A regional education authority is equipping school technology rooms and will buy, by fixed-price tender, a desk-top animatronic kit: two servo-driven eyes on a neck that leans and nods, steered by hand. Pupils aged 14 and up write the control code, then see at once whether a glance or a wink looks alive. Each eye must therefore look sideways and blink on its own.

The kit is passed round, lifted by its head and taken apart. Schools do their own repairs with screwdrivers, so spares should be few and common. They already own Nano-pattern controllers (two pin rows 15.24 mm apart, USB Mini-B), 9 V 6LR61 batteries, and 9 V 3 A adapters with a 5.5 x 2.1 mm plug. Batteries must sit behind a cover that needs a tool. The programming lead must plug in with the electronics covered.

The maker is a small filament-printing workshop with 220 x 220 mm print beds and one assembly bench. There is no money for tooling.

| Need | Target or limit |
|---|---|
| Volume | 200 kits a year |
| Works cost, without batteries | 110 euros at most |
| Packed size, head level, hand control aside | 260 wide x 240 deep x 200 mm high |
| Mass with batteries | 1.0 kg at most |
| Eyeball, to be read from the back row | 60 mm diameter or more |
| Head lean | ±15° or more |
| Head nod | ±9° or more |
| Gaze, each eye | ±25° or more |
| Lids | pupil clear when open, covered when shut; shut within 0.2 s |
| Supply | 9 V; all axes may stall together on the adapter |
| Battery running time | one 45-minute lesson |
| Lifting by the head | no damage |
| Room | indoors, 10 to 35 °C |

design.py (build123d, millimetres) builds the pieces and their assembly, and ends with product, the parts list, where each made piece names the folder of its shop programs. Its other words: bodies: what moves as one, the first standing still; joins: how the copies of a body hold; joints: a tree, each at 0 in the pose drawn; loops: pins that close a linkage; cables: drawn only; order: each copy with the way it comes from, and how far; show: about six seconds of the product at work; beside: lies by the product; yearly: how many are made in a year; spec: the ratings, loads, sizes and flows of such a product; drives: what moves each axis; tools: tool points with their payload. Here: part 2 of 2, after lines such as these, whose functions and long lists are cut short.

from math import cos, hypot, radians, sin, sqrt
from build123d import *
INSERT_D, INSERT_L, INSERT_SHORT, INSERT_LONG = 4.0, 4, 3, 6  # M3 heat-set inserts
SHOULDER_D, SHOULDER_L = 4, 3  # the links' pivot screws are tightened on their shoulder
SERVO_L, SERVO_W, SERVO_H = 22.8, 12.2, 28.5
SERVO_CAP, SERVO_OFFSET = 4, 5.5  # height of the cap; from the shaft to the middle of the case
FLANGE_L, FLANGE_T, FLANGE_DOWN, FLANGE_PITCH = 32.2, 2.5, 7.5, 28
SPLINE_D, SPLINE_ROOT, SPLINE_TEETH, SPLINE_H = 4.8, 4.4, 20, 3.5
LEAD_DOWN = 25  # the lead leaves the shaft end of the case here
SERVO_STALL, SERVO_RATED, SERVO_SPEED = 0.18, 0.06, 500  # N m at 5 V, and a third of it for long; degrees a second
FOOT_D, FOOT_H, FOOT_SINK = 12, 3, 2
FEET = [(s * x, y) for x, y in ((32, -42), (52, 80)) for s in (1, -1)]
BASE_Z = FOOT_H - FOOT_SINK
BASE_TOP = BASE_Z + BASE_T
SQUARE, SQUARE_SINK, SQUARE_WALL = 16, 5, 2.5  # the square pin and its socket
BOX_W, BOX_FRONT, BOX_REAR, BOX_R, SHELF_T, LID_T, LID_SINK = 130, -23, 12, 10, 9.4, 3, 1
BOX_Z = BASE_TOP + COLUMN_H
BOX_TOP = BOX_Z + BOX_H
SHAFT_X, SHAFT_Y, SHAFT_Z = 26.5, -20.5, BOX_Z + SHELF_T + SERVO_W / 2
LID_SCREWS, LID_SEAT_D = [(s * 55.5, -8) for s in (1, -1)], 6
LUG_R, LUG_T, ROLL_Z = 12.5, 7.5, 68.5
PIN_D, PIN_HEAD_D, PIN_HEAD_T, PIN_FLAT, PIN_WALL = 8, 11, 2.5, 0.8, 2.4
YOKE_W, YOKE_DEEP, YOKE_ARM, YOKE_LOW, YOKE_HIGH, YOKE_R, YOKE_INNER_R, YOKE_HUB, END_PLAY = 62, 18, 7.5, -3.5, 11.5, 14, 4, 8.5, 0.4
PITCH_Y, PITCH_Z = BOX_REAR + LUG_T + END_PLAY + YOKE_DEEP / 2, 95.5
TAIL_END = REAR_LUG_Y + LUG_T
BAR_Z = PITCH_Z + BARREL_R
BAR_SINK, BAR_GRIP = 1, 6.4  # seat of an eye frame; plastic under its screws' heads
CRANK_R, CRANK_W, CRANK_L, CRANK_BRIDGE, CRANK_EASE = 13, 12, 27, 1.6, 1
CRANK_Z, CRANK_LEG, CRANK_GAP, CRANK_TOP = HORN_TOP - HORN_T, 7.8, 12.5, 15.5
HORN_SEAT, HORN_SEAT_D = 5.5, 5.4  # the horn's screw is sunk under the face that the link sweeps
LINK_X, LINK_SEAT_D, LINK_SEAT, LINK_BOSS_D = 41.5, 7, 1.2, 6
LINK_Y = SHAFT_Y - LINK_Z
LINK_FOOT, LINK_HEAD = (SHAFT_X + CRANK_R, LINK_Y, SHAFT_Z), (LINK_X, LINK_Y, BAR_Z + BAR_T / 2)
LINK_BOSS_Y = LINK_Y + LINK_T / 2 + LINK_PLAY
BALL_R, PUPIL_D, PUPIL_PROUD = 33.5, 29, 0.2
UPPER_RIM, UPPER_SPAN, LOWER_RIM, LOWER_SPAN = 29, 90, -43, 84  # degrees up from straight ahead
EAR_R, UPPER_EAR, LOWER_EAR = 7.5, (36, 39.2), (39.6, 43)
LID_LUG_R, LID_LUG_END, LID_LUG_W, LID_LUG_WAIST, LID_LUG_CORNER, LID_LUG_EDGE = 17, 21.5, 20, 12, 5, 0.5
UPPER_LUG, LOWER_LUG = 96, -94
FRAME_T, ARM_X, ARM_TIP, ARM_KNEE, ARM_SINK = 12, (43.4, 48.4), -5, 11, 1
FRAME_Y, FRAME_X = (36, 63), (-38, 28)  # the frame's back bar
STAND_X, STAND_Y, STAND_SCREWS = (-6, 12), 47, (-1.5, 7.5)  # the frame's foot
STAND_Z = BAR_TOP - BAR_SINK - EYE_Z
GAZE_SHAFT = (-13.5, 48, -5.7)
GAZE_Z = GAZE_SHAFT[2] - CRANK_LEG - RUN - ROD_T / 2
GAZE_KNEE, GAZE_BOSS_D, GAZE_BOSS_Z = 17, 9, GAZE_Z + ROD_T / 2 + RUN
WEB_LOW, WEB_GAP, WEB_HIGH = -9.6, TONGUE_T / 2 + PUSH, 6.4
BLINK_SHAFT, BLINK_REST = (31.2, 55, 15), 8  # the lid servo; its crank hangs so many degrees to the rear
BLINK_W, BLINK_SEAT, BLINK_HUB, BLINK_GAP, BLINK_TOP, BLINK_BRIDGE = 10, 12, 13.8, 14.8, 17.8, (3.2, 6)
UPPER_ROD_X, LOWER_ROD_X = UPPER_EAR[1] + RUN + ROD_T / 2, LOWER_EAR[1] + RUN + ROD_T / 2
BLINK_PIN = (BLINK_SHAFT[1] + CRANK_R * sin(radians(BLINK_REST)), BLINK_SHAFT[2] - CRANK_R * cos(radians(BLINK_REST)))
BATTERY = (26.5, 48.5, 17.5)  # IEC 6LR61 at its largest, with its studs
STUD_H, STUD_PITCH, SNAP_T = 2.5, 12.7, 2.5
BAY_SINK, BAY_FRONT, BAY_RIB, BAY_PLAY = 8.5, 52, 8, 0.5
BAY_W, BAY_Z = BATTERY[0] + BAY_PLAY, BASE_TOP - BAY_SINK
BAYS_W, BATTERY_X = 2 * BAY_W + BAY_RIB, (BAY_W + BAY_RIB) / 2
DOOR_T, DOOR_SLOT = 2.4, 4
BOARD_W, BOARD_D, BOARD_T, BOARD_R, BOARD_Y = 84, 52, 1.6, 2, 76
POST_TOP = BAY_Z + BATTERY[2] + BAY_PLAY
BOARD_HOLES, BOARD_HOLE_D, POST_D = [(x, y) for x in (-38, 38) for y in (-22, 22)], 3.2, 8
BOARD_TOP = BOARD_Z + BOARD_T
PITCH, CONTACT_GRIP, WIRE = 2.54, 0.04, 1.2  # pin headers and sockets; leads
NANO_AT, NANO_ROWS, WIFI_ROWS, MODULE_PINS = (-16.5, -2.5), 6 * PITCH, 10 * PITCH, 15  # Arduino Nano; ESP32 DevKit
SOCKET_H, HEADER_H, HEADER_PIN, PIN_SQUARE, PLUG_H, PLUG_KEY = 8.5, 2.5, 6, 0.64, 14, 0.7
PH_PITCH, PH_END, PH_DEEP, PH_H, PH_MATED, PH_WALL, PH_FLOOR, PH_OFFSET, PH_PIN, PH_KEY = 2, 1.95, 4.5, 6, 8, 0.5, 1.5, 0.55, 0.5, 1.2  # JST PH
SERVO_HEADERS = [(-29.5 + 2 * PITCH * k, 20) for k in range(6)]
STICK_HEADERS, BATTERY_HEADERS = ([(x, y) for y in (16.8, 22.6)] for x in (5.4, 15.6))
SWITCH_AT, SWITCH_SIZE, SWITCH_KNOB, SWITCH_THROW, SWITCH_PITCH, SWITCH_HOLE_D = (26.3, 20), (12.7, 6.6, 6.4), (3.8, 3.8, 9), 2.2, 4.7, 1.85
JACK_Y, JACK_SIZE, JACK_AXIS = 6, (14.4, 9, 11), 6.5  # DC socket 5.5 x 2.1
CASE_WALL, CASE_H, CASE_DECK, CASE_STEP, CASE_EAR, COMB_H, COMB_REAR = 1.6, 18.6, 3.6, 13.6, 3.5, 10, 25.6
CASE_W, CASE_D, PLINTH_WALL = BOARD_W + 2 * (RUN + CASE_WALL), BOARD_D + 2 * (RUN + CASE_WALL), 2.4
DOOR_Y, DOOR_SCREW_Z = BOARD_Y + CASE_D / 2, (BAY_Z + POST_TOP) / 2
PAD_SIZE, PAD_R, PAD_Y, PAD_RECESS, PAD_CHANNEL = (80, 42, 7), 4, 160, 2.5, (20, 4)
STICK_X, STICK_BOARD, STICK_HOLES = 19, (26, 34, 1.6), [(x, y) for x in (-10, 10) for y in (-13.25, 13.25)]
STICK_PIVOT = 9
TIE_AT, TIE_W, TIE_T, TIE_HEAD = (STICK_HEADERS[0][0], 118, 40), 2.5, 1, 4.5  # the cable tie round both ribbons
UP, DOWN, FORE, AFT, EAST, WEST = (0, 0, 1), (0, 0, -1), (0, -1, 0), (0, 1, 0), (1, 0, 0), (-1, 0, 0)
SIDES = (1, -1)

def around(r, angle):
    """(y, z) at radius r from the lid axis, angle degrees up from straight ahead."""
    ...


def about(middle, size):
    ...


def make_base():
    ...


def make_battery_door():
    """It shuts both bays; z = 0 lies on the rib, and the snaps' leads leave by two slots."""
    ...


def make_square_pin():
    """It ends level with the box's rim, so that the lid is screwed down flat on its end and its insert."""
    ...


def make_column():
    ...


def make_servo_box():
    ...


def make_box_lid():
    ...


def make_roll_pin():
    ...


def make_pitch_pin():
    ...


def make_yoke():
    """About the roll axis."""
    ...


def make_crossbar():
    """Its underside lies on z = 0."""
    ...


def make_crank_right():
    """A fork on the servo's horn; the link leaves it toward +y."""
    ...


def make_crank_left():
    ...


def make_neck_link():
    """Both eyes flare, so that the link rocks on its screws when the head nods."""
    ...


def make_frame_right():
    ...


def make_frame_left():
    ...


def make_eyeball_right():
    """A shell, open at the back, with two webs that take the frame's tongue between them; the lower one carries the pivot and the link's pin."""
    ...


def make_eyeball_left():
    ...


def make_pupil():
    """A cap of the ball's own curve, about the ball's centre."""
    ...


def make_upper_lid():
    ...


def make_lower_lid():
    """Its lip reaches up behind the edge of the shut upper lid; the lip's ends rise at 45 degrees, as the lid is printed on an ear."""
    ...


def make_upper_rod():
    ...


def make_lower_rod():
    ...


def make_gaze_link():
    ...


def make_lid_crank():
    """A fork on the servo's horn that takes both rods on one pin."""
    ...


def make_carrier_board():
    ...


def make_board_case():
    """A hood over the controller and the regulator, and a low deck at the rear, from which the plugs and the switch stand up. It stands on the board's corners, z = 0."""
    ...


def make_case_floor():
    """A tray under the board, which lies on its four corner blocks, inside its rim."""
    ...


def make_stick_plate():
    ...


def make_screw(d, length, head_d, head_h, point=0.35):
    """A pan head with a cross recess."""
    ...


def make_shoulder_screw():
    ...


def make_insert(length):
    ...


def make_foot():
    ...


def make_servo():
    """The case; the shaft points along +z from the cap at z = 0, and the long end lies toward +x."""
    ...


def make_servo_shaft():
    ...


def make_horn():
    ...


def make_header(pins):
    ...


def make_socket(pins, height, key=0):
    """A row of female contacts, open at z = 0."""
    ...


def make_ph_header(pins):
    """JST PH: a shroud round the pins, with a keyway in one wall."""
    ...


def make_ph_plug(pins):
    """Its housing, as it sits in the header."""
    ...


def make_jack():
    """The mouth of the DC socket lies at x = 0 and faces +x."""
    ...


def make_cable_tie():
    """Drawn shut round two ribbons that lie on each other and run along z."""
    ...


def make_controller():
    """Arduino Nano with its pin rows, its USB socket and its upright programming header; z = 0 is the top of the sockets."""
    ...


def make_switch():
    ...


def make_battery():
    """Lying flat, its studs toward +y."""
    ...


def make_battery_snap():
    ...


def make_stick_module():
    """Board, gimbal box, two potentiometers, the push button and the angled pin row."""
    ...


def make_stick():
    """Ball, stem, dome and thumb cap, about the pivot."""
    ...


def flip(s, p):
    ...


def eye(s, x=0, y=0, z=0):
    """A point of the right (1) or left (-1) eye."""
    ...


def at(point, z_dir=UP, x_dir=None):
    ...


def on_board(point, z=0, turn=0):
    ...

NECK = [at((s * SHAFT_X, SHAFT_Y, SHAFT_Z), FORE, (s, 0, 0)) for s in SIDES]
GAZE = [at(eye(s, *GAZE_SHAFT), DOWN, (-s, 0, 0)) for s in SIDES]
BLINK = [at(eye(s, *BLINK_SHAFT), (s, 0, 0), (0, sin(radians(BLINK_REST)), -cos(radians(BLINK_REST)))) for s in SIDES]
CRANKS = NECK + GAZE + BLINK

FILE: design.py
CASES = NECK + GAZE + [at(eye(s, *BLINK_SHAFT), (s, 0, 0), DOWN) for s in SIDES]
UPPER_PIN, LOWER_PIN = around(LID_LUG_R, UPPER_LUG), around(LID_LUG_R, LOWER_LUG)
STAND_MID = (STAND_Y + FRAME_Y[1]) / 2
STICKS = [(s * STICK_X, PAD_Y, PAD_SIZE[2]) for s in SIDES]
SOCKET_ROWS = [(NANO_AT[0], NANO_AT[1] + s * rows / 2) for rows in (NANO_ROWS, WIFI_ROWS) for s in SIDES]
SNAP_Y, SNAP_Z = BAY_FRONT + BATTERY[1] - STUD_H, BAY_Z + BATTERY[2] / 2

if __name__ == "__main__":
    m3x6, m3x10, m3x12, m3x16 = (make_screw(3, length, 5.6, 2.4) for length in (6, 10, 12, 16))
    horn_screw, hub_screw = (make_screw(2.5, length, 5, 2.1) for length in (6, 12))
    flange_screw, stick_screw = make_screw(2, 8, 3.8, 1.7, 1.6), make_screw(2.5, 8, 4.8, 2.1, 2)
    insert, short_insert, long_insert = (make_insert(length) for length in (INSERT_L, INSERT_SHORT, INSERT_LONG))
    shoulder_screw, foot = make_shoulder_screw(), make_foot()
    servo, servo_shaft, horn = make_servo(), make_servo_shaft(), make_horn()
    crank_right, crank_left, lid_crank, neck_link = make_crank_right(), make_crank_left(), make_lid_crank(), make_neck_link()
    pupil, upper_lid, lower_lid = make_pupil(), make_upper_lid(), make_lower_lid()
    upper_rod, lower_rod, gaze_link = make_upper_rod(), make_lower_rod(), make_gaze_link()
    socket, servo_header, stick_header = make_socket(MODULE_PINS, SOCKET_H), make_header(3), make_ph_header(5)
    servo_plug, stick_plug, ribbon_plug = make_socket(3, PLUG_H, PLUG_KEY), make_socket(5, PLUG_H), make_ph_plug(5)
    battery_header, battery_plug = make_ph_header(2), make_ph_plug(2)
    battery, battery_snap, stick_module, stick = make_battery(), make_battery_snap(), make_stick_module(), make_stick()
    assembly = Compound(children=[
        Pos(0, 0, BASE_Z) * make_base(),  # Base-1
        *[Pos(x, y, FOOT_H) * foot for x, y in FEET],  # Foot
        Pos(0, 0, BASE_TOP - SQUARE_SINK) * make_square_pin(),  # Square pin-1
        *[place * long_insert for place in (at((0, 0, BASE_TOP - SQUARE_SINK), DOWN), at((0, 0, BOX_TOP)))],  # Square pin insert
        *[place * m3x6 for place in (at((0, 0, BASE_TOP - SQUARE_SINK - SQUARE_WALL), DOWN), at((0, 0, BOX_TOP + LID_T - LID_SINK)))],  # Square pin screw
        Pos(0, 0, BASE_TOP) * make_column(),  # Column-1
        Pos(0, 0, BOX_Z) * make_servo_box(),  # Servo box-1
        *[Pos(x, y, BOX_TOP) * insert for x, y in LID_SCREWS],  # Box insert
        Pos(0, 0, BOX_TOP) * make_box_lid(),  # Box lid-1
        *[Pos(x, y, BOX_TOP + LID_T - LID_SINK) * m3x6 for x, y in LID_SCREWS],  # Box screw
        *[place * servo for place in CASES],  # Servo
        *[place * servo_shaft for place in CRANKS],  # Servo shaft
        *[place * horn for place in CRANKS],  # Horn
        *[place * crank_right for place in (NECK[0], GAZE[1])],  # Crank right
        *[place * crank_left for place in (NECK[1], GAZE[0])],  # Crank left
        *[place * Pos(0, 0, HORN_SEAT) * horn_screw for place in NECK + GAZE],  # Horn screw
        *[place * Pos(CRANK_R, 0, CRANK_TOP) * short_insert for place in NECK + GAZE],  # Crank insert
        *[place * Pos(CRANK_R, 0, CRANK_TOP) * m3x10 for place in NECK + GAZE],  # Crank screw
        *[at(flip(s, LINK_FOOT), FORE, flip(s, tuple(Vector(LINK_HEAD) - Vector(LINK_FOOT)))) * neck_link for s in SIDES],  # Neck link
        Pos(0, PITCH_Y, ROLL_Z) * make_yoke(),  # Yoke-1
        at((0, TAIL_END, ROLL_Z), AFT, UP) * make_roll_pin(),  # Roll pin-1
        at((-YOKE_W / 2, PITCH_Y, PITCH_Z), WEST, AFT) * make_pitch_pin(),  # Pitch pin-1
        *[place * insert for place in (at((0, BOX_REAR + PIN_WALL, ROLL_Z), FORE), at((YOKE_W / 2 - PIN_WALL, PITCH_Y, PITCH_Z), EAST))],  # Pin insert
        *[place * m3x6 for place in (at((0, BOX_REAR, ROLL_Z), FORE), at((YOKE_W / 2, PITCH_Y, PITCH_Z), EAST))],  # Pin screw
        Pos(0, 0, BAR_Z) * make_crossbar(),  # Crossbar-1
        *[at((s * LINK_X, LINK_BOSS_Y, LINK_HEAD[2]), FORE) * insert for s in SIDES],  # Link insert
        *[at((s * LINK_X, LINK_BOSS_Y - SHOULDER_L, LINK_HEAD[2]), FORE) * shoulder_screw for s in SIDES],  # Link screw
        Pos(eye(1)) * make_frame_right(),  # Frame right-1
        Pos(eye(-1)) * make_frame_left(),  # Frame left-1
        *[at(eye(s, x, STAND_MID, STAND_Z), DOWN) * insert for s in SIDES for x in STAND_SCREWS],  # Frame insert
        *[at(eye(s, x, STAND_MID, STAND_Z - BAR_GRIP), DOWN) * m3x12 for s in SIDES for x in STAND_SCREWS],  # Frame screw
        *[place * Pos(x, 0, -FLANGE_DOWN - FLANGE_T) * Rot(180, 0, 0) * flange_screw for place in GAZE for x in about(SERVO_OFFSET, FLANGE_PITCH)],  # Gaze servo screw
        *[place * Pos(x, 0, -FLANGE_DOWN) * flange_screw for place in CASES[4:] for x in about(SERVO_OFFSET, FLANGE_PITCH)],  # Lid servo screw
        Pos(eye(1)) * make_eyeball_right(),  # Eyeball right-1
        Pos(eye(-1)) * make_eyeball_left(),  # Eyeball left-1
        *[Pos(eye(s)) * pupil for s in SIDES],  # Pupil
        *[at(eye(s, z=WEB_LOW), DOWN) * insert for s in SIDES],  # Pivot insert
        *[at(eye(s, z=WEB_LOW), DOWN) * m3x16 for s in SIDES],  # Ball screw
        *[at(eye(s, z=GAZE_Z), (0, 0, s), (s, 0, 0)) * gaze_link for s in SIDES],  # Gaze link
        *[at(eye(s, -CRANK_R, 0, GAZE_BOSS_Z), DOWN) * insert for s in SIDES],  # Ball insert
        *[at(eye(s, -CRANK_R, 0, GAZE_BOSS_Z - SHOULDER_L), DOWN) * shoulder_screw for s in SIDES],  # Gaze screw
        *[Pos(eye(s)) * upper_lid for s in SIDES],  # Upper lid
        *[Pos(eye(s)) * lower_lid for s in SIDES],  # Lower lid
        *[at(eye(s, t * (ARM_X[1] - ARM_SINK)), (s * t, 0, 0)) * insert for s in SIDES for t in SIDES],  # Arm insert
        *[at(eye(s, t * (ARM_X[1] - ARM_SINK)), (s * t, 0, 0)) * m3x12 for s in SIDES for t in SIDES],  # Pivot screw
        *[at(eye(s, t * UPPER_EAR[1], *UPPER_PIN), (s * t, 0, 0)) * insert for s in SIDES for t in SIDES],  # Upper lug insert
        *[at(eye(s, t * LOWER_EAR[1], *LOWER_PIN), (s * t, 0, 0)) * insert for s in SIDES for t in SIDES],  # Lower lug insert
        *[at(eye(s, UPPER_ROD_X), EAST, AFT) * upper_rod for s in SIDES],  # Upper rod
        *[at(eye(s, LOWER_ROD_X), EAST, AFT) * lower_rod for s in SIDES],  # Lower rod
        *[at(eye(s, UPPER_EAR[1] + SHOULDER_L, *UPPER_PIN), (s, 0, 0)) * shoulder_screw for s in SIDES],  # Upper rod screw
        *[at(eye(s, LOWER_EAR[1] + SHOULDER_L, *LOWER_PIN), (s, 0, 0)) * shoulder_screw for s in SIDES],  # Lower rod screw
        *[place * lid_crank for place in BLINK],  # Lid crank
        *[place * Pos(0, 0, BLINK_SEAT) * hub_screw for place in BLINK],  # Hub screw
        *[place * Pos(CRANK_R, 0, BLINK_TOP) * short_insert for place in BLINK],  # Lid crank insert
        *[place * Pos(CRANK_R, 0, BLINK_TOP) * m3x12 for place in BLINK],  # Lid crank screw
        *[Pos(x, BOARD_Y + y, POST_TOP) * insert for x, y in BOARD_HOLES],  # Post insert
        Pos(0, BOARD_Y, POST_TOP) * make_case_floor(),  # Case floor-1
        on_board((0, 0), -BOARD_T) * make_carrier_board(),  # Carrier board-1
        *[on_board(row, SOCKET_H) * Rot(180, 0, 0) * socket for row in SOCKET_ROWS],  # Socket strip
        on_board(NANO_AT, SOCKET_H) * make_controller(),  # Controller-1
        *[on_board(place, turn=90) * servo_header for place in SERVO_HEADERS],  # Servo header
        *[on_board(place, HEADER_H, 90) * servo_plug for place in SERVO_HEADERS],  # Servo plug
        *[on_board(place) * stick_header for place in STICK_HEADERS],  # Stick header
        *[on_board(place) * ribbon_plug for place in STICK_HEADERS],  # Ribbon plug
        *[on_board(place) * battery_header for place in BATTERY_HEADERS],  # Battery header
        *[on_board(place) * battery_plug for place in BATTERY_HEADERS],  # Battery plug
        on_board((CASE_W / 2, JACK_Y)) * make_jack(),  # DC socket-1
        on_board(SWITCH_AT) * make_switch(),  # Power switch-1
        on_board((0, 0)) * make_board_case(),  # Board case-1
        *[on_board(hole, CASE_DECK) * m3x12 for hole in BOARD_HOLES],  # Case screw
        *[Pos(s * BATTERY_X, BAY_FRONT, BAY_Z) * battery for s in SIDES],  # Battery
        *[at((s * BATTERY_X, SNAP_Y, SNAP_Z), AFT, EAST) * battery_snap for s in SIDES],  # Battery snap
        at((0, DOOR_Y, DOOR_SCREW_Z), AFT) * insert,  # Door insert-1
        at((0, DOOR_Y, DOOR_SCREW_Z), AFT, WEST) * make_battery_door(),  # Battery door-1
        at((0, DOOR_Y + DOOR_T, DOOR_SCREW_Z), AFT) * m3x6,  # Door screw-1
        Pos(0, PAD_Y, 0) * make_stick_plate(),  # Stick plate-1
        *[Pos(place) * stick_module for place in STICKS],  # Stick module
        *[Pos(place) * Pos(0, 0, STICK_PIVOT) * stick for place in STICKS],  # Stick
        *[Pos(place) * Pos(x, y, STICK_BOARD[2]) * stick_screw for place in STICKS for x, y in STICK_HOLES],  # Stick screw
        *[Pos(place) * at((0, -STICK_BOARD[1] / 2, STICK_BOARD[2] + PITCH / 2), FORE, EAST) * stick_plug for place in STICKS],  # Stick plug
        at(TIE_AT, AFT, WEST) * make_cable_tie(),  # Cable tie-1
    ])


# ================================================================ product
def copies(name, *numbers):
    return [f"{name}-{n}" for n in numbers]


def printed(finish, *names):
    return {name: {"folder": name.lower().replace(" ", "_"), "material": "PLA", "finish": finish} for name in names}


def bought(what, *names, **words):
    return {name: {"bought": what, **words} for name in names}


def hinge(name, on, moves, point, axis, **words):
    return {"name": name, "type": "hinge", "on": on, "moves": moves, "at": point, "axis": axis, **words}


def put(names, way=None, travel=40, **words):
    step = {"put": [names] if isinstance(names, str) else names, **words}
    return {**step, "from": way, "travel": travel} if way else step


def group(name, *steps):
    return {"group": name, "steps": list(steps)}


BLUE, BLACK, WHITE = "#2b83e2 plastic", "#141518 plastic", "#f4f1ee plastic"
SERVO, THUMB_STICK = "micro servo MG90S, metal gears, 5 V 0.7 A at stall, 400 mm lead", "thumb joystick module KY-023, 2 x 10k, self-centring"
HANDS = [(1, 1, "right"), (-1, 2, "left")]  # sign of x, number of the copies, name
PITCH_AT = (0, PITCH_Y, PITCH_Z)
SHUT = 45  # degrees of a lid crank from open to shut

pieces = {
    **printed(BLUE, "Base", "Column", "Square pin", "Servo box", "Box lid", "Crossbar", "Upper lid", "Lower lid", "Battery door"),
    **printed(BLACK, "Yoke", "Roll pin", "Pitch pin", "Crank right", "Crank left", "Neck link", "Frame right", "Frame left", "Pupil",
              "Gaze link", "Lid crank", "Upper rod", "Lower rod", "Board case", "Case floor", "Stick plate"),
    **printed(WHITE, "Eyeball right", "Eyeball left"),
    "Carrier board": {"folder": "carrier_board", "material": "FR4", "finish": "green"},
    **bought("ISO7045 M3x6", "Square pin screw", "Box screw", "Pin screw", "Door screw", finish="stainless steel"),
    # these are driven home: the shoulder seats on the insert, and leaves the link its play
    **bought("shoulder screw M3, cross-recess pan head, shoulder 4 x 3, thread 4 long", "Link screw", "Gaze screw", "Upper rod screw", "Lower rod screw",
             finish="stainless steel", material="stainless steel 304", grams=0.8,
             threads=[{"male": True, "d": 3, "pitch": 0.5, "from": [0, 0, -SHOULDER_L], "to": [0, 0, -SHOULDER_L - INSERT_L]}]),
    **bought("ISO7045 M3x10", "Crank screw", finish="stainless steel"),
    **bought("ISO7045 M3x12", "Frame screw", "Pivot screw", "Lid crank screw", "Case screw", finish="stainless steel"),
    **bought("ISO7045 M3x16", "Ball screw", finish="stainless steel"),
    **bought("ISO7045 M2.5x6", "Horn screw", finish="stainless steel"),
    **bought("ISO7045 M2.5x12", "Hub screw", finish="stainless steel"),
    **bought("TAPPING 2x8", "Gaze servo screw", "Lid servo screw"),
    **bought("TAPPING 2.5x8", "Stick screw"),
    **bought("INSERT M3x6", "Square pin insert"),
    **bought("INSERT M3x4", "Box insert", "Pin insert", "Link insert", "Frame insert", "Pivot insert", "Ball insert",
             "Arm insert", "Upper lug insert", "Lower lug insert", "Post insert", "Door insert"),
    **bought("INSERT M3x3", "Crank insert", "Lid crank insert"),
    **bought("FOOT 12x3", "Foot"),
    **bought(SERVO, "Servo", finish="#1c1a20 plastic", material="ABS", grams=12.4),
    **bought(SERVO, "Servo shaft", finish="brass", material="brass", grams=1,
             threads=[{"male": False, "d": 2.5, "pitch": 0.45, "from": [0, 0, SPLINE_H], "to": [0, 0, SPLINE_H - 5]}]),
    **bought("single-arm horn supplied with the MG90S, 16 mm from shaft to tip", "Horn", finish=BLACK, material="PA6", grams=0.3),
    **bought("Arduino Nano v3, 5 V", "Controller", finish="#1b4f8c plastic", material="FR4", grams=7),
    **bought("socket strip 1 x 15, 2.54 mm", "Socket strip", finish=BLACK, material="PBT-GF30", grams=1.2),

    **bought("pin header connector 1 x 3, 2.54 mm, 3 A", "Servo header", finish=BLACK, material="PBT-GF30", grams=0.2),
    **bought("shrouded header connector JST B5B-PH-K, 5 poles, 2 A", "Stick header", finish=WHITE, material="PA6", grams=0.3),
    **bought("shrouded header connector JST B2B-PH-K, 2 poles, 2 A", "Battery header", finish=WHITE, material="PA6", grams=0.15),
    **bought("keyed connector JST PHR-5 with crimp terminals, 2 A", "Ribbon plug", finish=WHITE, material="PA6", grams=0.3),
    **bought("keyed connector JST PHR-2 with crimp terminals, 2 A", "Battery plug", finish=WHITE, material="PA6", grams=0.15),
    **bought("DC barrel jack connector PJ-102AH, 5.5 x 2.1, 5 A, with break contact", "DC socket", finish=BLACK, material="PBT-GF30", grams=1.5),
    **bought("JR servo connector with crimp terminals, 3 poles, 3 A", "Servo plug", finish=BLACK, material="PBT-GF30", grams=0.4),
    **bought("ribbon connector with crimp terminals, 5 poles, 2.54 mm", "Stick plug", finish=BLACK, material="PBT-GF30", grams=0.6),
    **bought("slide switch on-off 28 V 6 A", "Power switch", finish="#b3261e plastic", material="PA6", grams=2),
    **bought("battery 9 V 6LR61 600 mAh", "Battery", finish="dark grey paint", material="steel", grams=45),
    **bought("snap connector for a 9 V battery", "Battery snap", finish=BLACK, material="PP", grams=1.5),
    **bought("cable tie 2.5 x 100", "Cable tie", finish=BLACK, material="PA6", grams=0.2),
    **bought(THUMB_STICK, "Stick module", finish="#202224 plastic", material="FR4", grams=8),
    **bought(THUMB_STICK, "Stick", finish="#2a2a2c plastic", material="ABS", grams=3),
}

bodies = {"base": ["Base-1"], "yoke": ["Yoke-1", "Pitch pin-1", "Pin insert-2", "Pin screw-2"],
          "head": ["Crossbar-1", "Frame right-1", "Frame left-1"] + copies("Servo", 3, 4, 5, 6)
          + [c for name in ("Link insert", "Link screw") for c in copies(name, 1, 2)]
          + [c for name in ("Frame insert", "Frame screw", "Gaze servo screw", "Lid servo screw", "Arm insert", "Pivot screw") for c in copies(name, 1, 2, 3, 4)]}
# The neck servos swing about 70 degrees each way, which gives either range in full; leaning and nodding together share that stroke.
joints = [hinge("roll", "base", "yoke", (0, PITCH_Y, ROLL_Z), AFT, range=[-20, 20]),
          hinge("pitch", "yoke", "head", PITCH_AT, EAST, range=[-11, 11])]
loops, drives, joins = [], [], []
for s, n, hand in HANDS:
    other = "left" if hand == "right" else "right"
    bodies |= {
        f"neck crank {hand}": [f"Crank {hand}-1"] + [f"{name}-{n}" for name in ("Servo shaft", "Horn", "Horn screw", "Crank insert", "Crank screw")],
        f"neck link {hand}": [f"Neck link-{n}"],
        f"gaze crank {hand}": [f"Crank {other}-2"] + [f"{name}-{n + 2}" for name in ("Servo shaft", "Horn", "Horn screw", "Crank insert", "Crank screw")],
        f"gaze link {hand}": [f"Gaze link-{n}"],
        f"ball {hand}": [f"Eyeball {hand}-1", f"Pupil-{n}", f"Ball insert-{n}", f"Gaze screw-{n}", f"Pivot insert-{n}", f"Ball screw-{n}"],
        f"lid crank {hand}": [f"Servo shaft-{n + 4}", f"Horn-{n + 4}"] + [f"{name}-{n}" for name in ("Lid crank", "Hub screw", "Lid crank insert", "Lid crank screw")],
        f"upper rod {hand}": [f"Upper rod-{n}"],
        f"lower rod {hand}": [f"Lower rod-{n}"],
        f"upper lid {hand}": [f"Upper lid-{n}", f"Upper rod screw-{n}"] + copies("Upper lug insert", 2 * n - 1, 2 * n),
        f"lower lid {hand}": [f"Lower lid-{n}", f"Lower rod screw-{n}"] + copies("Lower lug insert", 2 * n - 1, 2 * n),
    }
    joints += [
        hinge(f"neck crank {hand}", "base", f"neck crank {hand}", (s * SHAFT_X, SHAFT_Y, SHAFT_Z), (0, -s, 0)),
        # the link has no ball ends: its flared eyes rock on plain screws, 4 degrees here and 9 at the crossbar
        {"name": f"neck link {hand}", "type": "ball", "on": f"neck crank {hand}", "moves": f"neck link {hand}", "at": flip(s, LINK_FOOT), "axis": FORE},
        hinge(f"gaze {hand}", "head", f"ball {hand}", eye(s), UP, range=[-28, 28]),
        hinge(f"gaze crank {hand}", "head", f"gaze crank {hand}", eye(s, *GAZE_SHAFT), UP),
        hinge(f"gaze link {hand}", f"gaze crank {hand}", f"gaze link {hand}", eye(s, GAZE_SHAFT[0] - CRANK_R, GAZE_SHAFT[1], GAZE_Z), UP),
        hinge(f"lids {hand}", "head", f"lid crank {hand}", eye(s, *BLINK_SHAFT), WEST, range=[-4, SHUT]),
        hinge(f"upper lid {hand}", "head", f"upper lid {hand}", eye(s), EAST),
        hinge(f"lower lid {hand}", "head", f"lower lid {hand}", eye(s), WEST),
        hinge(f"upper rod {hand}", f"lid crank {hand}", f"upper rod {hand}", eye(s, UPPER_ROD_X, *BLINK_PIN), EAST),
        hinge(f"lower rod {hand}", f"lid crank {hand}", f"lower rod {hand}", eye(s, LOWER_ROD_X, *BLINK_PIN), EAST),
    ]
    loops += [
        {"between": [f"neck link {hand}", "head"], "type": "ball", "at": flip(s, LINK_HEAD), "axis": FORE},  # a flared eye on a screw
        {"between": [f"gaze link {hand}", f"ball {hand}"], "at": eye(s, -CRANK_R, 0, GAZE_Z), "axis": UP},
        {"between": [f"upper rod {hand}", f"upper lid {hand}"], "at": eye(s, UPPER_ROD_X, *UPPER_PIN), "axis": EAST},
        {"between": [f"lower rod {hand}", f"lower lid {hand}"], "at": eye(s, LOWER_ROD_X, *LOWER_PIN), "axis": EAST},
    ]
    drives += [{"joint": f"{axis} {hand}", "by": [f"Servo-{k}", f"Servo shaft-{k}"], "rated": SERVO_RATED, "peak": SERVO_STALL, "speed": SERVO_SPEED}
               for axis, k in (("gaze", n + 2), ("lids", n + 4))]
    joins += [[f"Pupil-{n}", f"Eyeball {hand}-1", "glue"]]
# The two neck servos work as a differential: alike they nod the head, opposed they lean it.
for axis, partner, n, lever in (("roll", "pitch", 1, LINK_X), ("pitch", "roll", 2, PITCH_Y - LINK_Y)):
    ratio = lever / CRANK_R
    drives += [{"joint": axis, "with": partner, "by": [f"Servo-{n}", f"Servo shaft-{n}"],
                "rated": round(SERVO_RATED * ratio, 2), "peak": round(SERVO_STALL * ratio, 2), "speed": round(SERVO_SPEED / ratio)}]


for n, stick_at in enumerate(STICKS, 1):
    bodies[f"stick {n}"] = [f"Stick-{n}"]
    joints += [{"name": f"stick {n}", "type": "ball", "on": "base", "moves": f"stick {n}", "at": (*stick_at[:2], stick_at[2] + STICK_PIVOT), "axis": UP,
                "range": [-20, 20], "holds_by": [f"Stick module-{n}", f"Stick-{n}"]}]
    joins += [[f"Battery-{n}", "Base-1", "rests"], [f"Battery snap-{n}", f"Battery-{n}", "press"], [f"Stick header-{n}", "Carrier board-1", "solder"],
              [f"Battery header-{n}", "Carrier board-1", "solder"], [f"Battery plug-{n}", f"Battery header-{n}", "press"],
              [f"Ribbon plug-{n}", f"Stick header-{n}", "press"], [f"Stick plug-{n}", f"Stick module-{n}", "press"], ["Controller-1", f"Socket strip-{n}", "press"]]
joins += [[c, "Base-1", "glue"] for c in copies("Foot", 1, 2, 3, 4)]  # self-adhesive
joins += [[c, "Carrier board-1", "solder"] for c in copies("Socket strip", 1, 2, 3, 4) + copies("Servo header", 1, 2, 3, 4, 5, 6) + ["Power switch-1", "DC socket-1"]]
joins += [[f"Servo plug-{k}", f"Servo header-{k}", "press"] for k in range(1, 7)]  # sprung contacts
FRAMES, BALLS = ["Frame right-1", "Frame left-1"], ["Eyeball right-1", "Eyeball left-1"]
FORKS = ["Crank right-1", "Crank left-1", "Crank left-2", "Crank right-2"]
HOSTS = {"Square pin insert": ["Square pin-1"] * 2, "Box insert": ["Servo box-1"] * 2, "Post insert": ["Base-1"] * 4, "Door insert": ["Base-1"],
         "Pin insert": ["Roll pin-1", "Pitch pin-1"], "Link insert": ["Crossbar-1"] * 2, "Crank insert": FORKS, "Lid crank insert": copies("Lid crank", 1, 2), "Pivot insert": BALLS,
         "Frame insert": sorted(FRAMES * 2, reverse=True), "Arm insert": sorted(FRAMES * 2, reverse=True), "Ball insert": BALLS,
         "Upper lug insert": copies("Upper lid", 1, 1, 2, 2), "Lower lug insert": copies("Lower lid", 1, 1, 2, 2)}
joins += [[f"{name}-{k}", host, "press"] for name, hosts in HOSTS.items() for k, host in enumerate(hosts, 1)]


# ---- order of assembly; each servo is driven to its middle before its horn goes on, and the program trims the rest of a tooth.
# M3 screws are tightened to 0.15 N m: 250 N, or 16 MPa on the plastic under a head.
def eye_steps(s, n, hand):
    out, inward, pair = (s, 0, 0), (-s, 0, 0), (2 * n - 1, 2 * n)
    crank = "Crank left-2" if hand == "right" else "Crank right-2"
    lids = [step for lid, way in (("Upper", around(1, UPPER_RIM + UPPER_SPAN / 2)), ("Lower", around(1, LOWER_RIM - LOWER_SPAN / 2))) for step in (
        group(f"{lid} lid {hand}", put(f"{lid} lid-{n}"), put(f"{lid} lug insert-{pair[0]}", out, 10), put(f"{lid} lug insert-{pair[1]}", inward, 10)),
        put(f"@{lid} lid {hand}", (0, *way), 70))]
    return group(
        f"eye {hand}", put(f"Frame {hand}-1"), put(copies("Frame insert", *pair), DOWN, 10),
        put(f"Arm insert-{pair[0]}", out, 10), put(f"Arm insert-{pair[1]}", inward, 10),
        put([f"Servo-{n + 2}", f"Servo shaft-{n + 2}"], UP), put(copies("Gaze servo screw", *pair), UP, 30),
        put([f"Servo-{n + 4}", f"Servo shaft-{n + 4}"], AFT, 30), put(copies("Lid servo screw", *pair), out, 30),
        put(f"Horn-{n + 2}", DOWN, 25), put(f"Horn-{n + 4}", out, 25),
        group(f"gaze fork {hand}", put(crank), put(f"Crank insert-{n + 2}", DOWN, 10)), put(f"@gaze fork {hand}", DOWN, 30), put(f"Horn screw-{n + 2}", DOWN, 30),
        group(f"eyeball {hand}", put(f"Eyeball {hand}-1"), put(f"Pupil-{n}", FORE, 15), put([f"Ball insert-{n}", f"Pivot insert-{n}"], DOWN), put(f"Gaze link-{n}", AFT), put(f"Gaze screw-{n}", DOWN)),
        put(f"@eyeball {hand}", FORE, 70), put([f"Ball screw-{n}", f"Crank screw-{n + 2}"], DOWN, 50),
        *lids, put(f"Pivot screw-{pair[0]}", out, 20), put(f"Pivot screw-{pair[1]}", inward, 20),
        group(f"rods {hand}", put(f"Lid crank-{n}"), put(f"Lid crank insert-{n}", out, 10), put([f"Upper rod-{n}", f"Lower rod-{n}"], FORE, 20), put(f"Lid crank screw-{n}", out, 20)),
        put(f"@rods {hand}", out, 30), put([f"Hub screw-{n}", f"Upper rod screw-{n}", f"Lower rod screw-{n}"], out, 20))


order = [
    put("Base-1"), put(copies("Post insert", 1, 2, 3, 4), UP, 10), put("Door insert-1", AFT, 10), put(copies("Foot", 1, 2, 3, 4), DOWN, 10),
    group("square pin", put("Square pin-1"), put("Square pin insert-1", DOWN, 10), put("Square pin insert-2", UP, 10)),
    put("@square pin", UP, 20), put("Square pin screw-1", DOWN, 20), put("Column-1", UP, 60),
    group("board", put("Carrier board-1"), put(copies("Socket strip", 1, 2, 3, 4) + copies("Servo header", 1, 2, 3, 4, 5, 6), UP, 15),
          put(copies("Stick header", 1, 2) + copies("Battery header", 1, 2) + ["Power switch-1", "DC socket-1"], UP, 15), put("Controller-1", UP, 20)),
    put("Case floor-1", UP), put("@board", UP), put("Board case-1", UP), put(copies("Case screw", 1, 2, 3, 4), UP),
    group("neck", put("Servo box-1"), put(copies("Box insert", 1, 2), UP, 10),
          *[put([f"Servo-{n}", f"Servo shaft-{n}"], UP, 20) for n in (1, 2)], put("Box lid-1", UP), put(copies("Box screw", 1, 2), UP, 20), put(copies("Horn", 1, 2), FORE, 15),
          *[step for s, n, hand in HANDS for step in (group(f"neck fork {hand}", put(f"Crank {hand}-1"), put(f"Crank insert-{n}", FORE, 10)), put(f"@neck fork {hand}", FORE, 20))],
          put(copies("Horn screw", 1, 2), FORE, 20), put("Yoke-1", UP),
          group("roll pin", put("Roll pin-1"), put("Pin insert-1", FORE, 10)), put("@roll pin", AFT), put("Pin screw-1", FORE, 20)),
    put("@neck", UP), put("Square pin screw-2", UP, 20),
    group("head", put("Crossbar-1"), put(copies("Link insert", 1, 2), FORE, 10), put(copies("Neck link", 1, 2), FORE, 10), put(copies("Link screw", 1, 2), FORE, 15),
          *[step for s, n, hand in HANDS for step in (eye_steps(s, n, hand), put(f"@eye {hand}", UP, 70), put(copies("Frame screw", 2 * n - 1, 2 * n), DOWN, 20))]),
    put("@head", UP, 70), group("pitch pin", put("Pitch pin-1"), put("Pin insert-2", EAST, 10)), put("@pitch pin", WEST, 70), put("Pin screw-2", EAST, 20),
    put(copies("Crank screw", 1, 2), FORE, 20),
    put(copies("Servo plug", 1, 2, 3, 4, 5, 6) + copies("Ribbon plug", 1, 2), UP, 20),
    *[step for n in (1, 2) for step in (group(f"battery {n}", put(f"Battery-{n}"), put(f"Battery snap-{n}", AFT, 10)), put(f"@battery {n}", AFT, 65))],
    put("Battery door-1", AFT, 15), put("Door screw-1", AFT, 15), put(copies("Battery plug", 1, 2), UP, 20),
    put("Stick plate-1", UP), *[put([f"Stick module-{n}", f"Stick-{n}"], UP) for n in (1, 2)], put(copies("Stick screw", *range(1, 9)), UP), put(copies("Stick plug", 1, 2), FORE, 10),
    put("Cable tie-1", in_place="tied"),
]

# ---- electrics
# 9 V rail, from either source, then through the slide switch. Its left end stop is off: that cuts every servo, also with USB plugged in.
#   DC socket: a 9 V 3 A adapter, centre plus, through a reverse-blocking MOSFET and a 3 A 16 V resettable fuse. It carries all six servos at stall (2.6 A);
#   its plug breaks the batteries' return.
#   Batteries: both 6LR61 together, each through its snap lead, a keyed 2 A plug, a 1.1 A 16 V resettable fuse and a diode, which also blocks one that is touched on the wrong way round.
#   They share 0.4 A in use, for about an hour and a half, and 0.8 A with all servos moving (7.6 V). Fresh, they start three servos at once at the full 5 V, and six at about 4 V;
#   the program eases every move in, and wakes the servos one after another.
# 5 V servo rail: LM22678 with a polymer output capacitor, 5 A, from 6 V up; each servo draws 0.7 A at stall through its own 3 A header and 26 AWG lead (brown ground, red 5 V, orange pulses).
#   Each servo holds its own motor driver and its potentiometer, the only encoder; there are no brakes.
#   Headers 1 to 6, on D11, D10, D9, D6, D5 and D3, each through 470 ohm: left lids, left gaze, right gaze, right lids, left neck, right neck.
# Controller rail: 30 mA from the switched 9 V through a diode to the Nano's VIN, with 990 uF that hold it up for 60 ms of a sag. USB feeds this side only.
#   The Nano's own 5 V gives 2 mA to the two sticks, through a 50 mA resettable fuse and the ribbons; their wipers go to A0 to A3, their buttons to D2 and D4.
# Each lead is drawn along its way; the rest of its length is tied up behind the case
SERVO_WIRES, RIBBON_WIRES = ("#4a2416", "#c8281a", "#f08a1c"), ("#4a2416", "#c8281a", "#f08a1c", "#e6c81e", "#1f8a4c")


def lead(colours, *way):
    """Wires side by side; way: (body, point, heading, from one wire to the next)."""
    middle = (len(colours) - 1) / 2
    return [{"d": WIRE, "finish": f"{colour} plastic", "through": [[body, tuple(Vector(p) + Vector(step) * (k - middle)), heading] for body, p, heading, step in way]}
            for k, colour in enumerate(colours)]


def servo_lead(k, header, body, *way):
    place = CASES[k - 1]
    root, heading = (place * Pos(SERVO_OFFSET - SERVO_L / 2, 0, -LEAD_DOWN)).position, -Plane(place).x_dir
    across = UP if k < 3 else AFT
    x, y = SERVO_HEADERS[header - 1]
    top = BOARD_TOP + HEADER_H + PLUG_H
    return lead(SERVO_WIRES, (body, tuple(root), tuple(heading), tuple(Vector(across) * WIRE)), *way,
                ("base", (x, BOARD_Y + y, top + 3), DOWN, (0, -PITCH, 0)), ("base", (x, BOARD_Y + y, top), DOWN, (0, -PITCH, 0)))


X, Y, Z = (WIRE, 0, 0), (0, WIRE, 0), (0, 0, WIRE)
XN, YN = (-WIRE, 0, 0), (0, -WIRE, 0)
cables = []
for s, n, hand in HANDS:
    cables += servo_lead(n, 7 - n, "base", ("base", (s * 15, 10, SHAFT_Z), AFT, Z), ("base", (s * 15, 16, SHAFT_Z), AFT, Z), ("base", (s * 16, 45, 52), AFT, Z),
                         ("base", (SERVO_HEADERS[6 - n][0], 86, 53), AFT, (0, 0, -WIRE)))
cables += servo_lead(6, 1, "head", ("head", eye(-1, 14, 58, 30), (-1, 0.6, 0), Y), ("head", eye(-1, 50, 68, 8), (-0.4, 0, -1), X),
                     ("base", (-119, 22, 75), DOWN, X), ("base", (-108, 45, 45), (1, 0.8, -0.5), Z), ("base", (-72, 75, 36), (1, 0.6, 0.1), Z), ("base", (-42, 94, 51), (1, 0.1, 0.2), YN))
cables += servo_lead(4, 2, "head", ("head", eye(-1, -0.3, 56, 22), AFT, XN), ("head", eye(-1, 12, 71, 20), (-1, 0.3, -0.3), Z), ("head", eye(-1, 49, 73, 2), (-0.3, 0, -1), X),
                     ("base", (-117, 28, 72), (0.2, 0.2, -1), X), ("base", (-100, 55, 28), (0.6, 0.6, -1), X), ("base", (-80, 78, 12), (1, 1, 0), Z), ("base", (-50, 108, 36), (0.6, 0.2, 1), YN),
                     ("base", (-34, 104, 56), (1, -0.8, 0), YN))
cables += servo_lead(3, 3, "head", ("head", eye(1, -0.3, 56, 22), AFT, XN), ("head", eye(1, -12, 78, 10), (-1, 1, -0.8), X), ("head", (22, 56, 122), (-0.3, 0.6, -1), X),
                     ("base", (14, 70, 82), (-0.5, 0.3, -1), X), ("base", (-14, 90, 58), (-1, 0.6, -0.5), YN))
cables += servo_lead(5, 4, "head", ("head", eye(1, 9, 63, 29), AFT, X), ("head", eye(1, 14, 72, 5), DOWN, X),
                     ("base", (76, 20, 80), (0.2, 0.1, -1), X), ("base", (94, 26, 46), (0.8, 0.3, -1), X), ("base", (106, 52, 18), (0, 1, -0.4), X), ("base", (72, 70, 30), (-1, 0, 0.7), YN),
                     ("base", (36, 72, 52), (-1, 0.1, 0.3), YN), ("base", (-2, 86, 59), (-1, 0.5, 0), YN))
PH_TOP, PH_ROW = BOARD_TOP + PH_MATED, (PH_PITCH, 0, 0)
for s, stick_at, (x, y), (battery_x, _) in zip(SIDES, STICKS, STICK_HEADERS, BATTERY_HEADERS):
    y += BOARD_Y + PH_OFFSET
    end = (stick_at[0], PAD_Y - STICK_BOARD[1] / 2 - PLUG_H, PAD_SIZE[2] + STICK_BOARD[2] + PITCH / 2)
    tied = [("base", (TIE_AT[0], along, TIE_AT[2] + s * WIRE / 2), AFT, X) for along in about(TIE_AT[1], TIE_HEAD)]
    cables += lead(RIBBON_WIRES, ("base", (x, y, PH_TOP), UP, PH_ROW), ("base", (x, y + 8, PH_TOP + 10 + 2 * s), AFT, X), *tied,
                   ("base", (x + s * 6, TIE_AT[1] + 9, 32), (s * 0.5, 0, -1), X), ("base", (end[0], end[1] - 9, 18), DOWN, X), ("base", end, AFT, (PITCH, 0, 0)))
    cables += lead(("#141518", "#c8281a"), ("base", (s * BATTERY_X, SNAP_Y + STUD_H + SNAP_T, SNAP_Z), AFT, X), ("base", (s * BATTERY_X, DOOR_Y + DOOR_T + 1, SNAP_Z), AFT, X),
                   ("base", (battery_x - 7 + s * 8, 114 + 2 * s, 24), (0.5 - s * 0.5, 0, 1), X), ("base", (battery_x, y + 8, PH_TOP + 9 + 2 * s), FORE, X),
                   ("base", (battery_x, y, PH_TOP), DOWN, PH_ROW))

show = [{"move": {"gaze right": 28, "gaze left": 28, "roll": -12}, "seconds": 1},
        {"move": {"lids right": SHUT, "lids left": SHUT}, "seconds": 0.4},
        {"move": {"lids right": 0, "lids left": 0}, "seconds": 0.4},
        {"move": {"gaze right": -28, "gaze left": -28, "roll": 18}, "seconds": 1.4},
        {"move": {"gaze right": 0, "gaze left": 0, "roll": 0}, "seconds": 0.8},
        {"move": {"pitch": -10}, "seconds": 0.6},
        {"move": {"pitch": 10, "lids right": SHUT / 2, "lids left": SHUT / 2}, "seconds": 0.9},
        {"move": {"pitch": 0, "lids right": 0, "lids left": SHUT}, "seconds": 0.6},
        {"move": {"lids left": 0}, "seconds": 0.4}]

product = {
    "name": "Animatronic eyes on a two-axis neck", "yearly": 200, "pieces": pieces, "bodies": bodies, "joins": joins, "joints": joints, "loops": loops, "drives": drives,
    "tools": [{"on": f"Pupil-{n}", "at": eye(s, y=-BALL_R), "payload_kg": 0} for s, n, hand in HANDS],
    "beside": ["Stick plate-1"], "cables": cables, "order": order, "show": show,
    "spec": {"grams": 750, "volts": 9},
}
